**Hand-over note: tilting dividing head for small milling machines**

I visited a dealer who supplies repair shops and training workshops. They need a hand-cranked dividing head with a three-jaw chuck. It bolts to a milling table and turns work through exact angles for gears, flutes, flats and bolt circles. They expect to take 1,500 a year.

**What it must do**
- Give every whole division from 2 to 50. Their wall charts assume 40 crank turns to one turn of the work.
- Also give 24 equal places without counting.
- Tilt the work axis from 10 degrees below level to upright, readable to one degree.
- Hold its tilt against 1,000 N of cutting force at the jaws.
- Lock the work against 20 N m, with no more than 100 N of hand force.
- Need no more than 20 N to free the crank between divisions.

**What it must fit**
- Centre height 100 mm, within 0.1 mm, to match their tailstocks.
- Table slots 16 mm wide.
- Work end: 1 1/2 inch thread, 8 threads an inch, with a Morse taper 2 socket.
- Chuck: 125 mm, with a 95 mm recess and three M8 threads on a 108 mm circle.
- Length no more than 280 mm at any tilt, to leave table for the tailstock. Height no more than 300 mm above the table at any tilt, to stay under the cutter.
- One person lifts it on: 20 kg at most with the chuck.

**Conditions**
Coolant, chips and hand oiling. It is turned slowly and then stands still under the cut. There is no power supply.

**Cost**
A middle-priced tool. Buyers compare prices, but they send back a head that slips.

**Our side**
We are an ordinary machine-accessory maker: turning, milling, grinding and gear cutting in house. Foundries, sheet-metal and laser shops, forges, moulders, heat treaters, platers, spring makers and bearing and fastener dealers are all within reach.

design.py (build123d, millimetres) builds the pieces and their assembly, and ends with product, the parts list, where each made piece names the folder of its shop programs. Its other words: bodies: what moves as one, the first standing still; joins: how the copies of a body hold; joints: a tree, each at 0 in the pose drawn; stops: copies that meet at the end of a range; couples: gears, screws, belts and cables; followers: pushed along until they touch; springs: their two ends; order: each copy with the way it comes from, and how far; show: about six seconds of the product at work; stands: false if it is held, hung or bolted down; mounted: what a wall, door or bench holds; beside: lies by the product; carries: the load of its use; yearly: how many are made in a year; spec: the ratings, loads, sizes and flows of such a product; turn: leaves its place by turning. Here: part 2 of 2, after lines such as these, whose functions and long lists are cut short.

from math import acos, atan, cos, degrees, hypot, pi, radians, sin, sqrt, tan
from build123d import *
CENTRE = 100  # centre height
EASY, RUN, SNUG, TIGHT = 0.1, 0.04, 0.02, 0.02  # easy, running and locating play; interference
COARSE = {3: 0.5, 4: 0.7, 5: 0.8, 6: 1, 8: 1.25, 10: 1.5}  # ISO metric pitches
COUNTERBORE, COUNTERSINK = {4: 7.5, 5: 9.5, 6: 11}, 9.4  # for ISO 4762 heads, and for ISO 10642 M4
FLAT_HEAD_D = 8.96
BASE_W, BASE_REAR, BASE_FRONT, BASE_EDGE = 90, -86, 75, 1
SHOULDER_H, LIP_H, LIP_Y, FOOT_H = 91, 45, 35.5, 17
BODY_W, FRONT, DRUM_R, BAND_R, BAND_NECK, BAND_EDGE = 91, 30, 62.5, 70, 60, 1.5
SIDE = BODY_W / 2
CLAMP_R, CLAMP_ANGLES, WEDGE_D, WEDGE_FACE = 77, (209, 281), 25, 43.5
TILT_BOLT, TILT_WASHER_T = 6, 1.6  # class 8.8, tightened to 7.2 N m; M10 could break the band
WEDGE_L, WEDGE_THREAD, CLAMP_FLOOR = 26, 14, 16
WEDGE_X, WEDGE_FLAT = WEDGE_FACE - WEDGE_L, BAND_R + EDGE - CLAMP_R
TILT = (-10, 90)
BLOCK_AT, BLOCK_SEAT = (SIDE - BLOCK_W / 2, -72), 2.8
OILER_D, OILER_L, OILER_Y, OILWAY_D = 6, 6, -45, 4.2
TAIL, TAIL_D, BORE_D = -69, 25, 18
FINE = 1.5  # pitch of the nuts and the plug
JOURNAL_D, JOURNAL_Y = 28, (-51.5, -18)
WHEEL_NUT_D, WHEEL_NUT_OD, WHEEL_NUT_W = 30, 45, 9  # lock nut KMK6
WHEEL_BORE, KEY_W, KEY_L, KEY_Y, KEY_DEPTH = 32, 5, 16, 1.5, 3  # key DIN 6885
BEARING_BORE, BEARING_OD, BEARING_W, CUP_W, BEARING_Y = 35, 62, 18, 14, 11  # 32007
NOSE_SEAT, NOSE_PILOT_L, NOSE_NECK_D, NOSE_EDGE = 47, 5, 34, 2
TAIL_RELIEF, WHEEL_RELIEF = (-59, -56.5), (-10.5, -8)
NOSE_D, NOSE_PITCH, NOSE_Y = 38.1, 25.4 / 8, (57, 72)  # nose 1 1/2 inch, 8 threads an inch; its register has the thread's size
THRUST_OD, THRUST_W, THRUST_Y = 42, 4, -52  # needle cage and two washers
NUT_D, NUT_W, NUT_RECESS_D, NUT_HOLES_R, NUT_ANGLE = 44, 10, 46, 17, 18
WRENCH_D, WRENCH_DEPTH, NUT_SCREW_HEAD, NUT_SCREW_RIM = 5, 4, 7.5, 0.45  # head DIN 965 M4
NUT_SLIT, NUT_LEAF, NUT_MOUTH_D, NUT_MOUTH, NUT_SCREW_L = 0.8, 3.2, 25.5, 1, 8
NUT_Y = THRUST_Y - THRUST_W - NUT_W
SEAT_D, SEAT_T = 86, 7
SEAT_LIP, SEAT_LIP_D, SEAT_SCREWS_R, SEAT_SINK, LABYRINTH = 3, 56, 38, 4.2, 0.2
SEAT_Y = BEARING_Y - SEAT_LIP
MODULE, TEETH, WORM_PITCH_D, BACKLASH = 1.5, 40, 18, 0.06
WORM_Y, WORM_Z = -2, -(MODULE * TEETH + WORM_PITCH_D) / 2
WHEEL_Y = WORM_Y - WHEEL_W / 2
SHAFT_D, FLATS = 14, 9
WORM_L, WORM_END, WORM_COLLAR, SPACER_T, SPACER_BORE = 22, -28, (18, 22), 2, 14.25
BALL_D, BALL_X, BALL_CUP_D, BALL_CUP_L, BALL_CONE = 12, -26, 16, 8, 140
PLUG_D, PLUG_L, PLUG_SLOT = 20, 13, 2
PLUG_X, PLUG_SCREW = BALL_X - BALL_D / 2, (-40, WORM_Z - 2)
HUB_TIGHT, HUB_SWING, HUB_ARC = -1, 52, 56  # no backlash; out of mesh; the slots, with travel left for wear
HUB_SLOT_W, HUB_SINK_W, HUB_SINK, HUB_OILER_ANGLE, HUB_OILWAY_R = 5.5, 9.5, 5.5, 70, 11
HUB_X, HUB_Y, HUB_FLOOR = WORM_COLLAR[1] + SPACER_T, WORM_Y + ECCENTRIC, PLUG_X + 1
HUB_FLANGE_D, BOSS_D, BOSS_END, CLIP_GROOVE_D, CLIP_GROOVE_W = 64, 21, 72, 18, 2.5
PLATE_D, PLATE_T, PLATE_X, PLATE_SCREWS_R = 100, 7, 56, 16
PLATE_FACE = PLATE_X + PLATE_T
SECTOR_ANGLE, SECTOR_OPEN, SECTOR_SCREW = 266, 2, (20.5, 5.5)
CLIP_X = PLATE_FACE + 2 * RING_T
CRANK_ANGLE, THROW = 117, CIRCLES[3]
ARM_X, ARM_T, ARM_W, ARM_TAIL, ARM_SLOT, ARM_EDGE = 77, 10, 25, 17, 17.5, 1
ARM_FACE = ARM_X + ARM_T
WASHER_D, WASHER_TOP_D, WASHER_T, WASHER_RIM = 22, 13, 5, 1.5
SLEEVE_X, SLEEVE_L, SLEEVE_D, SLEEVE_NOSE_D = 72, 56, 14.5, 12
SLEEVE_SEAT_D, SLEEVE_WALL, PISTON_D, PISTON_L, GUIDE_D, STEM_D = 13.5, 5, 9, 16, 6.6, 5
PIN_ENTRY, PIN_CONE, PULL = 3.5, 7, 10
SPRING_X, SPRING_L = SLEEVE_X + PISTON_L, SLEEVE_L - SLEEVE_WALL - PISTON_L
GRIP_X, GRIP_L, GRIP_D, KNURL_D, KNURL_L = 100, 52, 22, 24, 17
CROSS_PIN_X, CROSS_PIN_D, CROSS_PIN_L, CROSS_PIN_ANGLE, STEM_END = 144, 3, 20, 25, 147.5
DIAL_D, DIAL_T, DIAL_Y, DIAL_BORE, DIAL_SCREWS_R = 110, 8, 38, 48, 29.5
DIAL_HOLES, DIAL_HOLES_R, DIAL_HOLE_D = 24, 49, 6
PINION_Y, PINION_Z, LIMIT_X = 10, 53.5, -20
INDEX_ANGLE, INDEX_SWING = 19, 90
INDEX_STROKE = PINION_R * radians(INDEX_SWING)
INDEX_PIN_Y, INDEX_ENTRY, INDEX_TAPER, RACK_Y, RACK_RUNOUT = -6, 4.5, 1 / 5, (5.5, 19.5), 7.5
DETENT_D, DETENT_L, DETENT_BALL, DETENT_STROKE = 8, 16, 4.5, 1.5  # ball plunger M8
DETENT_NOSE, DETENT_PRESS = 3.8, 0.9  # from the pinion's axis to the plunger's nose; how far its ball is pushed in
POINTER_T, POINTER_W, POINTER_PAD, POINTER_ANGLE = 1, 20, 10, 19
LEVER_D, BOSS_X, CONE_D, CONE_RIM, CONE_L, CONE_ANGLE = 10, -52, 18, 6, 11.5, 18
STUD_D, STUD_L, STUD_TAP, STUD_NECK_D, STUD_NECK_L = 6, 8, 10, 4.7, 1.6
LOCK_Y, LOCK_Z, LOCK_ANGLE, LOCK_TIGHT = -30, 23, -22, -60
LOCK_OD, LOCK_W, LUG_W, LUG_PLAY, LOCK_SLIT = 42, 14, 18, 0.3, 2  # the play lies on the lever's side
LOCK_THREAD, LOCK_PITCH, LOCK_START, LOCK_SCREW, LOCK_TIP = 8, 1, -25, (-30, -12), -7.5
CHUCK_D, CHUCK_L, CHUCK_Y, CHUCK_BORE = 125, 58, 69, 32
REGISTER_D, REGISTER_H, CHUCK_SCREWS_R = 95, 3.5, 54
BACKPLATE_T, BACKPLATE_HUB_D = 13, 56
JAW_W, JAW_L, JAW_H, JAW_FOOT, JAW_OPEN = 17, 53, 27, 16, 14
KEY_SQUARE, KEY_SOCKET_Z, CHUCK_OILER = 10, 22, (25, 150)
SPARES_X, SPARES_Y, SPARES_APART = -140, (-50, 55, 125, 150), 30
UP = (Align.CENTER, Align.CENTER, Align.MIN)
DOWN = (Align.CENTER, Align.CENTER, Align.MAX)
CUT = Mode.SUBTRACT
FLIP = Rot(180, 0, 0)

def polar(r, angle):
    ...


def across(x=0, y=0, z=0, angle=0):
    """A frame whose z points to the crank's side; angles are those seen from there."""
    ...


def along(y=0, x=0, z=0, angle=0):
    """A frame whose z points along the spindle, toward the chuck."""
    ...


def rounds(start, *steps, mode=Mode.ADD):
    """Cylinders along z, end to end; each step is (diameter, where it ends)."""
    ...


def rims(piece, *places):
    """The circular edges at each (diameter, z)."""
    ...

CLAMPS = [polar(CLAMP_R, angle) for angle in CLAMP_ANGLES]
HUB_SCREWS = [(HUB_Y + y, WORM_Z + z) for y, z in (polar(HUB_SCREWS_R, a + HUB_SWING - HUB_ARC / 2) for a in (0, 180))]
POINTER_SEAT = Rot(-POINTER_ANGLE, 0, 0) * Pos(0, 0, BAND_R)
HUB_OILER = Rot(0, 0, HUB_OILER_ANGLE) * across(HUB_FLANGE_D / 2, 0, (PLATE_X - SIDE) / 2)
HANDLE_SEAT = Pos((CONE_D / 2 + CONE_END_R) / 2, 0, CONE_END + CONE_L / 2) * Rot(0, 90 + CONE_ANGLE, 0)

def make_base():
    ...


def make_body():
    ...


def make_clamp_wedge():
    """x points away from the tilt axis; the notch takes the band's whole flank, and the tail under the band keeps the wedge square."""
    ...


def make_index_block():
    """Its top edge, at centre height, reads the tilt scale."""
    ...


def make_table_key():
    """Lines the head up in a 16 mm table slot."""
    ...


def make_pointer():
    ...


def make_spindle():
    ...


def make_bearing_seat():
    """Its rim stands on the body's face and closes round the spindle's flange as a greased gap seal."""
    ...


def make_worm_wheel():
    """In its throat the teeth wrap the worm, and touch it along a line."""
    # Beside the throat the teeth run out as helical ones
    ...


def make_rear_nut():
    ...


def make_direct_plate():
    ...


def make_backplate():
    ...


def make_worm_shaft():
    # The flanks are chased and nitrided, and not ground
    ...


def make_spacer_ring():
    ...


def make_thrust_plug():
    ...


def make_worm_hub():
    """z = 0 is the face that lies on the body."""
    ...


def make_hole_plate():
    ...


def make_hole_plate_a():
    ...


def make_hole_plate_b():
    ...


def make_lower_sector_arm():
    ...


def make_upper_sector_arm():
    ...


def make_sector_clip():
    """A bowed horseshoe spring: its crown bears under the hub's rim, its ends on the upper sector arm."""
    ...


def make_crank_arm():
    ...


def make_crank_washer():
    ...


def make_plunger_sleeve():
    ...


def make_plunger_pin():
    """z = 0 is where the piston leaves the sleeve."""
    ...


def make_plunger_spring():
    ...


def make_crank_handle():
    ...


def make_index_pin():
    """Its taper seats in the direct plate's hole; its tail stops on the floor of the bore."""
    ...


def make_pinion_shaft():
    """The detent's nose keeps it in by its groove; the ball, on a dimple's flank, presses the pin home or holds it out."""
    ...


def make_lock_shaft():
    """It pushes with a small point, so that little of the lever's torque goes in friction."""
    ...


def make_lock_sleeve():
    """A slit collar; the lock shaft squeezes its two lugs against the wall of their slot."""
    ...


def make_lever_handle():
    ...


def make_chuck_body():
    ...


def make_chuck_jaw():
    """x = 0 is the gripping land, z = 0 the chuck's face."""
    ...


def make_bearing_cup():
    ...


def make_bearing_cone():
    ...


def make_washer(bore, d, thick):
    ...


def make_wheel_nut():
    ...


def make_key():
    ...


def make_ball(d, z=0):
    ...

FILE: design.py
def make_oiler():
    with BuildPart() as oiler:
        rounds(0, (OILER_D + TIGHT, -OILER_L))  # sold oversize, for a reamed hole
        chamfer(oiler.edges().filter_by(GeomType.CIRCLE), 0.3)
        rounds(0, (2.6, -1), mode=CUT)
        rounds(-OILER_L, (OILWAY_D, -2), mode=CUT)
        with Locations((0, 0, -1.4)):
            Sphere(1.3)
    return oiler.part


def hex_socket(top, key, depth):
    extrude(Pos(0, 0, top) * Face(Wire.make_polygon([polar(key / sqrt(3), 60 * k) for k in range(6)])), -depth, mode=CUT)


def make_cap_screw(d, length):
    head, key = {4: (7, 3), 5: (8.5, 4), 6: (10, 5), 8: (13, 6)}[d]
    with BuildPart() as screw:
        rounds(-length, (d, 0), (head, d))
        chamfer(rims(screw, (head, d), (d, -length)), d / 10)
        hex_socket(d, key, 0.55 * d)
    return screw.part


def make_countersunk_screw(length):
    with BuildPart() as screw:
        rounds(-length, (4, 0))
        Cone(2, FLAT_HEAD_D / 2, FLAT_HEAD_D / 2 - 2, align=DOWN)
        hex_socket(0, 2.5, 1.8)
    return screw.part


def make_set_screw(d, length):
    with BuildPart() as screw:
        rounds(-length, (d, 0))
        chamfer(rims(screw, (d, -length)), 0.6)
        hex_socket(0, d / 2, 0.4 * length)
    return screw.part


def make_tipped_screw():
    with BuildPart() as screw:
        rounds(1.6, (6, 12))
        chamfer(screw.edges().filter_by(GeomType.CIRCLE), 0.6)
        rounds(0, (3, 3), mode=CUT)
        hex_socket(12, 3, 3.5)
    return screw.part


def make_screw_tip():
    with BuildPart() as tip:
        rounds(0, (3, 3))
        chamfer(rims(tip, (3, 0)), 0.24)
    return tip.part


def make_detent():
    r = DETENT_BALL / 2
    lip = 0.12 * r  # rolled in, keeps the ball
    mouth = 2 * (sqrt(r ** 2 - (r - DETENT_STROKE - lip) ** 2) + SNUG)
    with BuildPart() as detent:
        rounds(0, (DETENT_D, -DETENT_L))
        chamfer(detent.edges().filter_by(GeomType.CIRCLE), 0.08 * DETENT_D)
        rounds(0, (mouth, -lip), (DETENT_BALL + EASY, -lip - 0.6 * DETENT_L), mode=CUT)
        with Locations((0, 0, -DETENT_L)):
            Box(DETENT_D, 1.2, 1.5, align=UP, mode=CUT)
    return detent.part


def make_tilt_bolt():
    with BuildPart() as bolt:
        with BuildSketch():
            RegularPolygon(10 / 2, 6, major_radius=False)
        extrude(amount=4)
        Cone(10, 5, 4, align=UP, mode=Mode.INTERSECT)
        rounds(-90, (TILT_BOLT, 0))
        chamfer(rims(bolt, (TILT_BOLT, -90)), 0.6)
    return bolt.part


def make_nut_screw():
    with BuildPart() as screw:
        rounds(NUT_SCREW_RIM - NUT_SCREW_L, (4, 0), (NUT_SCREW_HEAD, NUT_SCREW_RIM))
        Cone(2, NUT_SCREW_HEAD / 2, NUT_SCREW_HEAD / 2 - 2, align=DOWN)
        with Locations(Rot(0, 0, 0), Rot(0, 0, 90)):
            Box(4.4, 1, 2.4, mode=CUT)
    return screw.part


def make_sector_screw():
    with BuildPart() as screw:
        rounds(-5, (3, 0), (5.6, 2.4))
        fillet(rims(screw, (5.6, 2.4)), 1.2)
        with Locations((0, 0, 2.4)), Locations(Rot(0, 0, 0), Rot(0, 0, 90)):
            Box(3, 0.7, 1.4, align=DOWN, mode=CUT)
    return screw.part


if __name__ == "__main__":
    head = Pos(0, 0, CENTRE)
    hub = head * across(0, HUB_Y, WORM_Z)
    worm = head * across(0, WORM_Y, WORM_Z)
    crank = worm * Rot(0, 0, CRANK_ANGLE)
    plunger = crank * Pos(THROW, 0) * Rot(0, 0, CROSS_PIN_ANGLE)
    sector = worm * Rot(0, 0, SECTOR_ANGLE)
    spindle = head * along()
    rear = head * along(NUT_Y, angle=NUT_ANGLE)
    chuck = head * along(CHUCK_Y)
    index = head * across(0, PINION_Y, PINION_Z, INDEX_ANGLE)
    detent = head * along(PINION_Y + DETENT_NOSE, LIMIT_X, PINION_Z) * FLIP
    plug_lock = head * along(HUB_Y + PLUG_D / 2, *PLUG_SCREW)
    lock = head * across(0, LOCK_Y, LOCK_Z, LOCK_ANGLE)
    clamps = [head * across(angle=angle) * Pos(CLAMP_R, 0) for angle in CLAMP_ANGLES]
    spares = [Pos(SPARES_X, y) for y in SPARES_Y]
    sunk = (COUNTERSINK - FLAT_HEAD_D) / 2
    wedge, handle, jaw, bolt, oiler = make_clamp_wedge(), make_lever_handle(), make_chuck_jaw(), make_tilt_bolt(), make_oiler()

    assembly = Compound(children=[
        Location() * make_base(),  # Base-1
        Pos(*BLOCK_AT, SHOULDER_H) * make_index_block(),  # Index block-1
        Pos(*BLOCK_AT, SHOULDER_H + BLOCK_SEAT) * make_cap_screw(6, 12),  # Block screw-1
        *[at * Pos(Z=WEDGE_X) * wedge for at in clamps],  # Clamp wedge
        *[at * Pos(Z=-BASE_W / 2) * FLIP * make_washer(6.4, 12, TILT_WASHER_T) for at in clamps],  # Tilt washer
        *[at * Pos(Z=-BASE_W / 2 - TILT_WASHER_T) * FLIP * bolt for at in clamps],  # Tilt bolt
        head * make_body(),  # Body-1
        head * POINTER_SEAT * make_pointer(),  # Pointer-1
        head * POINTER_SEAT * Pos(Z=POINTER_T) * make_cap_screw(4, 6),  # Pointer screw-1
        head * across(-SIDE, OILER_Y) * FLIP * oiler,  # Oiler-1
        spindle * make_spindle(),  # Spindle-1
        spindle * Pos(Z=SEAT_Y) * make_bearing_seat(),  # Bearing seat-1
        *[spindle * at * Pos(Z=FRONT + SEAT_T - SEAT_SINK) * make_cap_screw(4, 12) for at in PolarLocations(SEAT_SCREWS_R, 3, -90)],  # Seat screw
        spindle * Pos(Z=BEARING_Y) * make_bearing_cup(),  # Bearing cup-1
        spindle * Pos(Z=BEARING_Y) * make_bearing_cone(),  # Bearing cone-1
        spindle * Pos(Z=WHEEL_Y) * make_worm_wheel(),  # Worm wheel-1
        spindle * across(WHEEL_BORE / 2 - KEY_DEPTH, 0, KEY_Y, 90) * make_key(),  # Key-1
        spindle * Pos(Z=WHEEL_Y - WHEEL_NUT_W) * make_wheel_nut(),  # Wheel nut-1
        spindle * Pos(Z=THRUST_Y - 1) * make_washer(TAIL_D + EASY, THRUST_OD, 1),  # Thrust race-1
        spindle * Pos(Z=THRUST_Y - THRUST_W) * make_washer(TAIL_D + EASY, THRUST_OD, THRUST_W - 1),  # Thrust bearing-1
        rear * make_rear_nut(),  # Rear nut-1
        rear * Pos(NUT_HOLES_R, 0) * FLIP * make_nut_screw(),  # Nut screw-1
        spindle * Pos(Z=DIAL_Y) * make_direct_plate(),  # Direct plate-1
        *[spindle * at * Pos(Z=DIAL_Y + DIAL_T - sunk) * make_countersunk_screw(12) for at in PolarLocations(DIAL_SCREWS_R, 3)],  # Dial screw
        spindle * Pos(Z=NOSE_SEAT) * make_backplate(),  # Backplate-1
        chuck * make_chuck_body(),  # Chuck body-1
        chuck * Pos(*polar(*CHUCK_OILER), CHUCK_L) * oiler,  # Chuck oiler-1
        *[chuck * at * Pos(Z=CHUCK_L) * jaw for at in PolarLocations(JAW_OPEN, 3, 90)],  # Chuck jaw
        *[chuck * at * Pos(Z=-BACKPLATE_T) * FLIP * make_cap_screw(8, 25) for at in PolarLocations(CHUCK_SCREWS_R, 3)],  # Chuck screw
        head * along(INDEX_PIN_Y, 0, DIAL_HOLES_R, -90) * make_index_pin(),  # Index pin-1
        index * make_pinion_shaft(),  # Pinion shaft-1
        detent * make_detent(),  # Detent-1
        detent * Pos(Z=-DETENT_PRESS) * make_ball(DETENT_BALL, DETENT_STROKE - DETENT_BALL / 2),  # Detent ball-1
        head * along(LOCK_Y - LOCK_W / 2, angle=180) * make_lock_sleeve(),  # Lock sleeve-1
        lock * make_lock_shaft(),  # Lock shaft-1
        *[at * HANDLE_SEAT * handle for at in (index, lock)],  # Lever handle
        hub * Pos(Z=SIDE) * make_worm_hub(),  # Worm hub-1
        hub * Pos(Z=SIDE) * HUB_OILER * oiler,  # Oiler-2
        *[head * across(PLATE_X - HUB_SINK, y, z) * make_cap_screw(5, 16) for y, z in HUB_SCREWS],  # Hub screw
        hub * Pos(Z=PLUG_X - PLUG_L) * Rot(0, 0, 110) * make_thrust_plug(),  # Thrust plug-1
        plug_lock * make_tipped_screw(),  # Plug screw-1
        plug_lock * make_screw_tip(),  # Plug tip-1
        crank * make_worm_shaft(),  # Worm shaft-1
        worm * Pos(Z=BALL_X) * make_ball(BALL_D),  # Ball-1
        worm * Pos(Z=WORM_COLLAR[1]) * make_spacer_ring(),  # Spacer ring-1
        worm * Pos(Z=PLATE_X) * make_hole_plate(),  # Hole plate-1
        *[worm * at * Pos(Z=PLATE_FACE - sunk) * make_countersunk_screw(12) for at in PolarLocations(PLATE_SCREWS_R, 3)],  # Plate screw
        sector * Pos(Z=PLATE_FACE) * make_lower_sector_arm(),  # Lower sector arm-1
        sector * Pos(Z=PLATE_FACE) * Rot(0, 0, -SECTOR_OPEN) * make_upper_sector_arm(),  # Upper sector arm-1
        sector * Pos(*SECTOR_SCREW, CLIP_X) * make_washer(3.2, 9, 0.8),  # Sector washer-1
        sector * Pos(*SECTOR_SCREW, CLIP_X + 0.8) * make_sector_screw(),  # Sector screw-1
        sector * Pos(Z=CLIP_X + CLIP_GROOVE_W) * make_sector_clip(),  # Sector clip-1
        crank * Pos(Z=ARM_X) * make_crank_arm(),  # Crank arm-1
        crank * Pos(Z=ARM_FACE) * make_crank_washer(),  # Crank washer-1
        crank * Pos(Z=ARM_FACE + WASHER_T) * make_cap_screw(6, 12),  # Crank screw-1
        crank * along(-SLEEVE_SEAT_D / 2 - 5, THROW, ARM_X + ARM_T / 2) * FLIP * make_set_screw(4, 5),  # Sleeve screw-1
        plunger * Pos(Z=SLEEVE_X) * make_plunger_sleeve(),  # Plunger sleeve-1
        plunger * Pos(Z=SLEEVE_X) * make_plunger_pin(),  # Plunger pin-1
        plunger * Pos(Z=SPRING_X) * make_plunger_spring(),  # Plunger spring-1
        plunger * Pos(Z=GRIP_X) * make_crank_handle(),  # Crank handle-1
        plunger * across(-CROSS_PIN_L / 2, 0, CROSS_PIN_X) * make_washer(CROSS_PIN_D - 1.2, CROSS_PIN_D, CROSS_PIN_L),  # Cross pin-1
        spares[0] * make_hole_plate_a(),  # Hole plate A-1
        spares[1] * make_hole_plate_b(),  # Hole plate B-1
        *[spares[2] * at * make_table_key() for at in GridLocations(SPARES_APART, 0, 2, 1)],  # Table key
        *[spares[3] * at * Pos(Z=5) * FLIP * make_cap_screw(5, 12) for at in GridLocations(SPARES_APART, 0, 2, 1)],  # Key screw
    ])

X, Y, Z, LEFT, BACK = [1, 0, 0], [0, 1, 0], [0, 0, 1], [-1, 0, 0], [0, -1, 0]
AXIS_AT, WORM_AT = [0, 0, CENTRE], [0, WORM_Y, CENTRE + WORM_Z]
ARM_WAY = [0, *polar(1, CRANK_ANGLE)]
PIN_AT = [WORM_Y + THROW * ARM_WAY[1], CENTRE + WORM_Z + THROW * ARM_WAY[2]]
ARM_TRAVEL = ARM_SLOT - sqrt(SHAFT_D ** 2 - FLATS ** 2) / 2
POINTER_WAY = [0, *polar(1, 90 - POINTER_ANGLE)]
ENTRY = -114  # tilt at which the body's flat faces the cradle
UNCLAMPED = {f"{name} {k}": value for k in (1, 2) for name, value in (("tilt bolt", 180), ("wedge", COARSE[TILT_BOLT] / 2))}
SPARES = ["Hole plate A-1", "Hole plate B-1", "Table key-1", "Table key-2", "Key screw-1", "Key screw-2"]
IRON, STEEL, FREE_CUTTING = "cast iron", "steel C45", "free-cutting steel 11SMnPb30"
GROUND, BLACK = "ground steel", "blackened steel"
CHUCK = "self-centring scroll chuck 125 x 58 with three stepped jaws, recess 95"
BEARING = "taper roller bearing 32007, 35 x 62 x 18"
TIPPED = "set screw with nylon tip M6 x 12, socket 3"
DETENT = "ball plunger M8 x 16, slot, steel, 15 to 30 N, with thread lock"
THRUST = "needle thrust bearing AXK2542 with two washers, 25 x 42 x 4"


def copies(name, count):
    return [f"{name}-{k + 1}" for k in range(count)]


def thread(male, d, pitch, start, end, frame=Location()):
    ends = [list((frame * Pos(Z=z)).position) for z in (start, end)]
    return {"male": male, "d": d, "pitch": pitch, "from": ends[0], "to": ends[1]}


def made(name, material, finish, *threads, **more):
    return {name: {"folder": name.lower().replace(" ", "_"), "material": material, "finish": finish, "threads": threads, **more}}


def put(names, way, travel):
    return {"put": [names] if isinstance(names, str) else names, "from": way, "travel": travel}


def joint(name, kind, on, at, axis, span=None, **more):
    return {"name": name, "type": kind, "on": on, "moves": name, "at": at, "axis": axis, **({"range": span} if span else {}), **more}


product = {
    "name": "Semi-universal dividing head with three-jaw chuck",
    "yearly": 1500,
    "pieces": {
        **made("Base", IRON, "steel"),
        **made("Body", IRON, "steel", thread(False, PLUG_D, FINE, -SIDE, HUB_FLOOR, across(0, HUB_Y, WORM_Z)),
               thread(False, LOCK_THREAD, LOCK_PITCH, LOCK_START, -LUG_W / 2, across(0, LOCK_Y, LOCK_Z))),
        **made("Clamp wedge", "phosphor bronze", "bronze"),
        **made("Index block", "mild steel S235", BLACK),
        **made("Table key", STEEL, BLACK),
        **made("Pointer", "brass C260", "brass"),
        **made("Spindle", "alloy steel 42CrMo4", BLACK, thread(True, NOSE_D, NOSE_PITCH, *NOSE_Y),
               thread(True, TAIL_D, FINE, TAIL, TAIL_RELIEF[0]), thread(True, WHEEL_NUT_D, FINE, JOURNAL_Y[1], WHEEL_Y - 1.5)),
        **made("Bearing seat", IRON, BLACK),
        **made("Worm wheel", "phosphor bronze", "bronze"),
        **made("Rear nut", STEEL, BLACK, thread(False, TAIL_D, FINE, 0, NUT_W - NUT_MOUTH)),
        **made("Direct plate", STEEL, "steel"),
        **made("Backplate", IRON, "steel", thread(False, NOSE_D, NOSE_PITCH, NOSE_PILOT_L + 2, CHUCK_Y - NOSE_SEAT + REGISTER_H)),
        **made("Worm shaft", "alloy steel 42CrMo4", BLACK),
        **made("Spacer ring", "phosphor bronze", "bronze"),
        **made("Thrust plug", STEEL, BLACK, thread(True, PLUG_D, FINE, 0, PLUG_L)),
        **made("Worm hub", IRON, BLACK),
        **made("Hole plate", STEEL, "steel"),
        **made("Hole plate A", STEEL, "steel"),
        **made("Hole plate B", STEEL, "steel"),
        **made("Lower sector arm", "mild steel S235", BLACK),
        **made("Upper sector arm", "mild steel S235", BLACK),
        **made("Sector clip", "spring steel", BLACK, flexible=True),
        **made("Crank arm", "mild steel S235", "zinc steel"),
        **made("Crank washer", FREE_CUTTING, BLACK),
        **made("Plunger sleeve", FREE_CUTTING, BLACK),
        **made("Plunger pin", STEEL, BLACK),
        **made("Plunger spring", "spring steel", "steel"),
        **made("Crank handle", FREE_CUTTING, BLACK),
        **made("Index pin", STEEL, BLACK),
        **made("Pinion shaft", "alloy steel 42CrMo4", BLACK, thread(False, STUD_D, 1, 0, -STUD_TAP, HANDLE_SEAT)),
        **made("Lock shaft", STEEL, BLACK, thread(False, STUD_D, 1, 0, -STUD_TAP, HANDLE_SEAT),
               thread(True, LOCK_THREAD, LOCK_PITCH, LOCK_SCREW[0] + 2 * LOCK_PITCH, LOCK_SCREW[1])),
        **made("Lock sleeve", "ductile iron", "steel"),
        **made("Lever handle", "alloy steel 42CrMo4", BLACK, thread(True, STUD_D, 1, -STUD_L, -STUD_NECK_L)),
        "Chuck body": {"bought": CHUCK, "material": IRON, "finish": GROUND, "grams": 3900,
                       "threads": [thread(False, 8, 1.25, 0, 14, at) for at in PolarLocations(CHUCK_SCREWS_R, 3)]},
        "Chuck jaw": {"bought": CHUCK, "material": "hardened steel", "finish": GROUND, "grams": 187},
        "Chuck oiler": {"bought": CHUCK, "material": "brass", "finish": "brass", "grams": 1},
        "Bearing cup": {"bought": BEARING, "material": "bearing steel 100Cr6", "finish": GROUND, "grams": 75},
        "Bearing cone": {"bought": BEARING, "material": "bearing steel 100Cr6", "finish": GROUND, "grams": 150},
        "Thrust race": {"bought": THRUST, "material": "bearing steel 100Cr6", "finish": GROUND, "grams": 7},
        "Thrust bearing": {"bought": THRUST, "material": "bearing steel 100Cr6", "finish": GROUND, "grams": 14},
        "Wheel nut": {"bought": "lock nut KMK6, M30x1.5, with locking insert", "material": "steel", "finish": "steel", "grams": 60,
                      "threads": [thread(False, WHEEL_NUT_D, FINE, 0, WHEEL_NUT_W)]},
        "Key": {"bought": "parallel key DIN6885 A 5 x 5 x 16, steel C45", "material": STEEL, "finish": "steel", "grams": 3},
        "Ball": {"bought": "BALL 12"},
        "Oiler": {"bought": "press-in ball oiler 6 x 6", "material": "brass", "finish": "brass", "grams": 1},
        "Cross pin": {"bought": "slotted spring pin ISO 8752 3 x 20", "material": "spring steel", "finish": BLACK, "grams": 0.7},
        "Tilt bolt": {"bought": "ISO4017 M6x90", "finish": BLACK},
        "Tilt washer": {"bought": "ISO7089 M6"},
        "Key screw": {"bought": "ISO4762 M5x12", "finish": BLACK},
        "Block screw": {"bought": "ISO4762 M6x12", "finish": BLACK},
        "Crank screw": {"bought": "ISO4762 M6x12", "finish": BLACK},
        "Pointer screw": {"bought": "ISO4762 M4x6", "finish": BLACK},
        "Seat screw": {"bought": "ISO4762 M4x12", "finish": BLACK},
        "Hub screw": {"bought": "ISO4762 M5x16", "finish": BLACK},
        "Chuck screw": {"bought": "ISO4762 M8x25", "finish": BLACK},
        "Dial screw": {"bought": "ISO10642 M4x12", "finish": BLACK},
        "Plate screw": {"bought": "ISO10642 M4x12", "finish": BLACK},
        "Plug screw": {"bought": TIPPED, "material": "steel, 45H", "finish": BLACK, "grams": 1.54, "threads": [thread(True, 6, 1, 1.6, 12)]},
        "Plug tip": {"bought": TIPPED, "material": "pa66", "finish": "white nylon", "grams": 0.024},

        # The detent has no shoulder to tighten on: it is set to depth with medium thread lock
        "Detent": {"bought": DETENT, "material": "mild steel", "finish": BLACK, "grams": 4.8,
                   "threads": [thread(True, DETENT_D, COARSE[DETENT_D], 0, -DETENT_L)]},
        "Detent ball": {"bought": DETENT, "material": "hardened steel", "finish": "hardened steel", "grams": 0.37},
        "Sleeve screw": {"bought": "ISO4026 M4x5", "finish": BLACK},
        "Sector screw": {"bought": "ISO7045 M3x5", "finish": BLACK},
        "Sector washer": {"bought": "large washer ISO7093 M3, 9 x 0.8", "material": "steel", "finish": BLACK, "grams": 0.4},
        "Nut screw": {"bought": "countersunk cross-head screw DIN965 M4x8", "material": "steel", "finish": "zinc steel", "grams": 1,
                      "threads": [thread(True, 4, 0.7, -1.8, NUT_SCREW_RIM - NUT_SCREW_L)]},
    },
    "bodies": {
        "frame": ["Base-1"],
        **{f"wedge {k}": [f"Clamp wedge-{k}"] for k in (1, 2)},
        **{f"tilt bolt {k}": [f"Tilt bolt-{k}"] for k in (1, 2)},
        "tilt": ["Body-1", "Pointer-1", "Pointer screw-1", "Oiler-1", "Bearing seat-1", *copies("Seat screw", 3), "Bearing cup-1",
                 "Thrust race-1", "Detent-1", "Lock sleeve-1", *copies("Hub screw", 2), "Thrust plug-1",
                 "Plug screw-1", "Plug tip-1"],
        "spindle": ["Spindle-1", "Bearing cone-1", "Worm wheel-1", "Key-1", "Wheel nut-1", "Thrust bearing-1", "Rear nut-1", "Nut screw-1",
                    "Direct plate-1", *copies("Dial screw", 3), "Backplate-1", "Chuck body-1", "Chuck oiler-1", *copies("Chuck screw", 3)],
        **{f"jaw {k}": [f"Chuck jaw-{k}"] for k in (1, 2, 3)},
        "index lever": ["Pinion shaft-1", "Lever handle-1"],
        "index pin": ["Index pin-1"],
        "detent": ["Detent ball-1"],
        "lock lever": ["Lock shaft-1", "Lever handle-2"],
        "hub": ["Worm hub-1", "Oiler-2", "Hole plate-1", *copies("Plate screw", 3)],
        # The clip snaps into the hub's groove, and may turn with the arms or stay with the hub
        "sector": ["Lower sector arm-1", "Sector washer-1", "Sector screw-1", "Sector clip-1"],
        "spread": ["Upper sector arm-1"],
        "crank": ["Worm shaft-1", "Ball-1", "Spacer ring-1", "Crank washer-1", "Crank screw-1"],
        "throw": ["Crank arm-1", "Plunger sleeve-1", "Sleeve screw-1", "Plunger spring-1"],
        "plunger": ["Plunger pin-1", "Crank handle-1", "Cross pin-1"],
    },
    "joins": [
        ["Oiler-1", "Body-1", "press"], ["Oiler-2", "Worm hub-1", "press"],
        ["Bearing cup-1", "Bearing seat-1", "press"], ["Bearing cone-1", "Spindle-1", "press"],
        ["Cross pin-1", "Crank handle-1", "press"], ["Cross pin-1", "Plunger pin-1", "press"],
    ],
    "joints": [
        # A wedge's range is that of half a turn of its bolt; with the bolt out it lifts out of its bore
        *[joint(f"wedge {k}", "slide", "frame", [WEDGE_X, y, CENTRE + z], X, [0, COARSE[TILT_BOLT] / 2], after={f"tilt bolt {k}": 180})
          for k, (y, z) in enumerate(CLAMPS, 1)],
        *[joint(f"tilt bolt {k}", "screw", f"wedge {k}", [0, y, CENTRE + z], LEFT, [0, 360 * (WEDGE_L + 1) / COARSE[TILT_BOLT]],
                pitch=COARSE[TILT_BOLT], comes_out=True) for k, (y, z) in enumerate(CLAMPS, 1)],
        # The range is the scale's; the body is set to 90 degrees by the scale, with no stop there
        joint("tilt", "hinge", "frame", AXIS_AT, X, TILT, after=UNCLAMPED, holds_by=["Clamp wedge-1", "Body-1"]),
        joint("spindle", "hinge", "tilt", AXIS_AT, Y, holds_by=["Lock sleeve-1", "Spindle-1"]),
        *[joint(f"jaw {k}", "slide", "spindle", [0, CHUCK_Y + CHUCK_L, CENTRE], [cos(radians(a)), 0, -sin(radians(a))], [1.5 - JAW_OPEN, 11],
                holds_by=[f"Chuck jaw-{k}", "Chuck body-1"]) for k, a in enumerate((90, 210, 330), 1)],
        joint("index lever", "hinge", "tilt", [0, PINION_Y, CENTRE + PINION_Z], LEFT, [0, INDEX_SWING],
              holds_by=["Detent ball-1", "Pinion shaft-1"]),
        joint("detent", "slide", "tilt", [LIMIT_X, PINION_Y + DETENT_NOSE, CENTRE + PINION_Z], Y, [-DETENT_PRESS, DETENT_STROKE - DETENT_PRESS]),
        joint("index pin", "slide", "tilt", [0, FRONT, CENTRE + DIAL_HOLES_R], BACK, [0, INDEX_STROKE]),
        joint("lock lever", "screw", "tilt", [0, LOCK_Y, CENTRE + LOCK_Z], LEFT, [LOCK_TIGHT, 360 * (LOCK_TIP - LOCK_START) / LOCK_PITCH],
              pitch=LOCK_PITCH, comes_out=True),
        joint("hub", "hinge", "tilt", [0, HUB_Y, CENTRE + WORM_Z], X, [HUB_TIGHT, HUB_SWING], holds_by=["Hub screw-1", "Worm hub-1"]),
        joint("sector", "hinge", "hub", WORM_AT, X, after={"plunger": PULL}, holds_by=["Sector clip-1", "Upper sector arm-1"]),
        joint("spread", "hinge", "sector", WORM_AT, LEFT, [-SECTOR_OPEN, 298], after={"plunger": PULL},
              holds_by=["Sector washer-1", "Upper sector arm-1"]),
        joint("crank", "hinge", "hub", WORM_AT, X, after={"plunger": PULL, "index lever": INDEX_SWING},
              holds_by=["Plunger pin-1", "Hole plate-1"]),
        joint("throw", "slide", "crank", [ARM_X, *WORM_AT[1:]], ARM_WAY, [-ARM_TRAVEL, ARM_TRAVEL], after={"plunger": PULL},
              holds_by=["Crank washer-1", "Crank arm-1"]),
        joint("plunger", "slide", "throw", [SPRING_X, *PIN_AT], X, [0, PULL]),
    ],
    "stops": [
        {"joint": "hub", "at": HUB_TIGHT, "between": ["Worm shaft-1", "Worm wheel-1"]},
        {"joint": "hub", "at": HUB_SWING, "between": ["Worm hub-1", "Hub screw-1"]},
        {"joint": "index pin", "at": 0, "between": ["Index pin-1", "Direct plate-1"]},
        {"joint": "index pin", "at": INDEX_STROKE, "between": ["Index pin-1", "Body-1"]},
        {"joint": "plunger", "at": 0, "between": ["Crank handle-1", "Plunger sleeve-1"]},
        {"joint": "plunger", "at": PULL, "between": ["Plunger pin-1", "Plunger sleeve-1"]},
    ],
    "couples": [
        # With the hub swung out, the worm is free of the wheel and the spindle turns by hand
        {"follows": "spindle", "drive": "crank", "ratio": 1 / TEETH, "between": ["Worm wheel-1", "Worm shaft-1"]},
        {"follows": "index pin", "drive": "index lever", "ratio": INDEX_STROKE / INDEX_SWING, "between": ["Index pin-1", "Pinion shaft-1"]},
    ],
    "followers": [{"joint": "detent", "between": ["Detent ball-1", "Pinion shaft-1"], "toward": -1}],
    "springs": [{"copy": "Plunger spring-1", "from": ["plunger", [SPRING_X, *PIN_AT]], "to": ["throw", [SPRING_X + SPRING_L, *PIN_AT]]}],
    "order": [
        {"put": ["Base-1"]},
        {**put("Body-1", [0, *polar(1, ENTRY + 180)], 90), "turn": {"at": AXIS_AT, "axis": X, "angle": ENTRY}},
        put(copies("Clamp wedge", 2), X, 32), put(copies("Tilt washer", 2), LEFT, 10), put(copies("Tilt bolt", 2), LEFT, 95),
        put("Index block-1", Z, 20), put("Block screw-1", Z, 25), put("Oiler-1", LEFT, 10),
        put("Lock sleeve-1", Y, 75), put("Lock shaft-1", LEFT, 70),
        put("Index pin-1", Y, 40), put("Pinion shaft-1", LEFT, 60), put(["Detent-1", "Detent ball-1"], Y, 20),
        *[put(f"Lever handle-{k}", [-tan(radians(CONE_ANGLE)), *polar(1, a)], 12) for k, a in ((1, INDEX_ANGLE), (2, LOCK_ANGLE))],
        {"group": "seat", "steps": [{"put": ["Bearing seat-1"]}, put("Bearing cup-1", Y, 25)]},
        {"group": "spindle", "steps": [{"put": ["Spindle-1"]}, put("Bearing cone-1", BACK, 105), put("@seat", BACK, 105), put("Key-1", X, 10),
                                       put("Worm wheel-1", BACK, 85), put("Wheel nut-1", BACK, 65)]},
        put("@spindle", Y, 120), put(copies("Seat screw", 3), Y, 25),
        put(["Thrust race-1", "Thrust bearing-1"], BACK, 40), put("Rear nut-1", BACK, 35), put("Nut screw-1", BACK, 30),
        {"group": "worm", "steps": [{"put": ["Worm shaft-1"]}, put("Ball-1", LEFT, 10), put("Spacer ring-1", X, 70), put("Worm hub-1", X, 70),
                                    put("Oiler-2", [0, *polar(1, HUB_OILER_ANGLE)], 10)]},
        {**put("@worm", X, 85), "turn": {"at": [0, HUB_Y, CENTRE + WORM_Z], "axis": X, "angle": HUB_SWING}},
        put(copies("Hub screw", 2), X, 25), put("Thrust plug-1", LEFT, 20), put(["Plug screw-1", "Plug tip-1"], Y, 22),
        put("Hole plate-1", X, 35), put(copies("Plate screw", 3), X, 20),
        put("Lower sector arm-1", X, 30), put("Upper sector arm-1", X, 30), put("Sector clip-1", [0, *polar(-1, SECTOR_ANGLE)], 30),
        put("Sector washer-1", X, 10), put("Sector screw-1", X, 10),
        {"group": "crank", "steps": [{"put": ["Crank arm-1"]}, put("Plunger sleeve-1", X, 20),
                                     put("Sleeve screw-1", [0, *polar(1, CRANK_ANGLE - 90)], 10), put("Plunger spring-1", LEFT, 55),
                                     put("Plunger pin-1", LEFT, 80), put("Crank handle-1", X, 55),
                                     put("Cross pin-1", [0, *polar(1, CRANK_ANGLE + CROSS_PIN_ANGLE)], 25)]},
        put("@crank", X, 30), put("Crank washer-1", X, 10), put("Crank screw-1", X, 15),
        put("Direct plate-1", Y, 40), put(copies("Dial screw", 3), Y, 15),
        put("Pointer-1", POINTER_WAY, 10), put("Pointer screw-1", POINTER_WAY, 10),
        {"group": "chuck", "steps": [{"put": ["Chuck body-1", "Chuck oiler-1", *copies("Chuck jaw", 3)]}, put("Backplate-1", BACK, 10),
                                     put(copies("Chuck screw", 3), BACK, 30)]},
        put("@chuck", Y, 30), put(SPARES, Z, 10),
    ],
    "show": [
        {"move": {**{f"jaw {k}": -8 for k in (1, 2, 3)}, "lock lever": 45, "index lever": INDEX_SWING, "plunger": PULL}, "seconds": 0.9},
        {"move": {"crank": -1800}, "seconds": 3, "steady": True},
        {"move": {"plunger": 0, "lock lever": 0, **UNCLAMPED}, "seconds": 0.7},
        {"move": {"tilt": TILT[1]}, "seconds": 1.5},
    ],
    "stands": False,
    "mounted": ["Base-1"],
    "beside": SPARES,
    "carries": [{"on": ["Chuck body-1"], "newtons": 1000}],
    "spec": {
        "size": [230, 240, 172], "grams": 17900,
        "mates": [["Spindle-1", "MT2 socket", [0, NOSE_Y[1], CENTRE], Y], ["Backplate-1", "back plate 125"], ["Spindle-1", "1 1/2-8"],
                  ["Base-1", "table key 16"]],
        "work": [{"drive": "crank", "by": "hand", "out": "spindle", "travel": 360 / TEETH, "newtons": 20000}],
        "loads": [{"joint": "spindle", "newton_metres": 20}],
    },
}
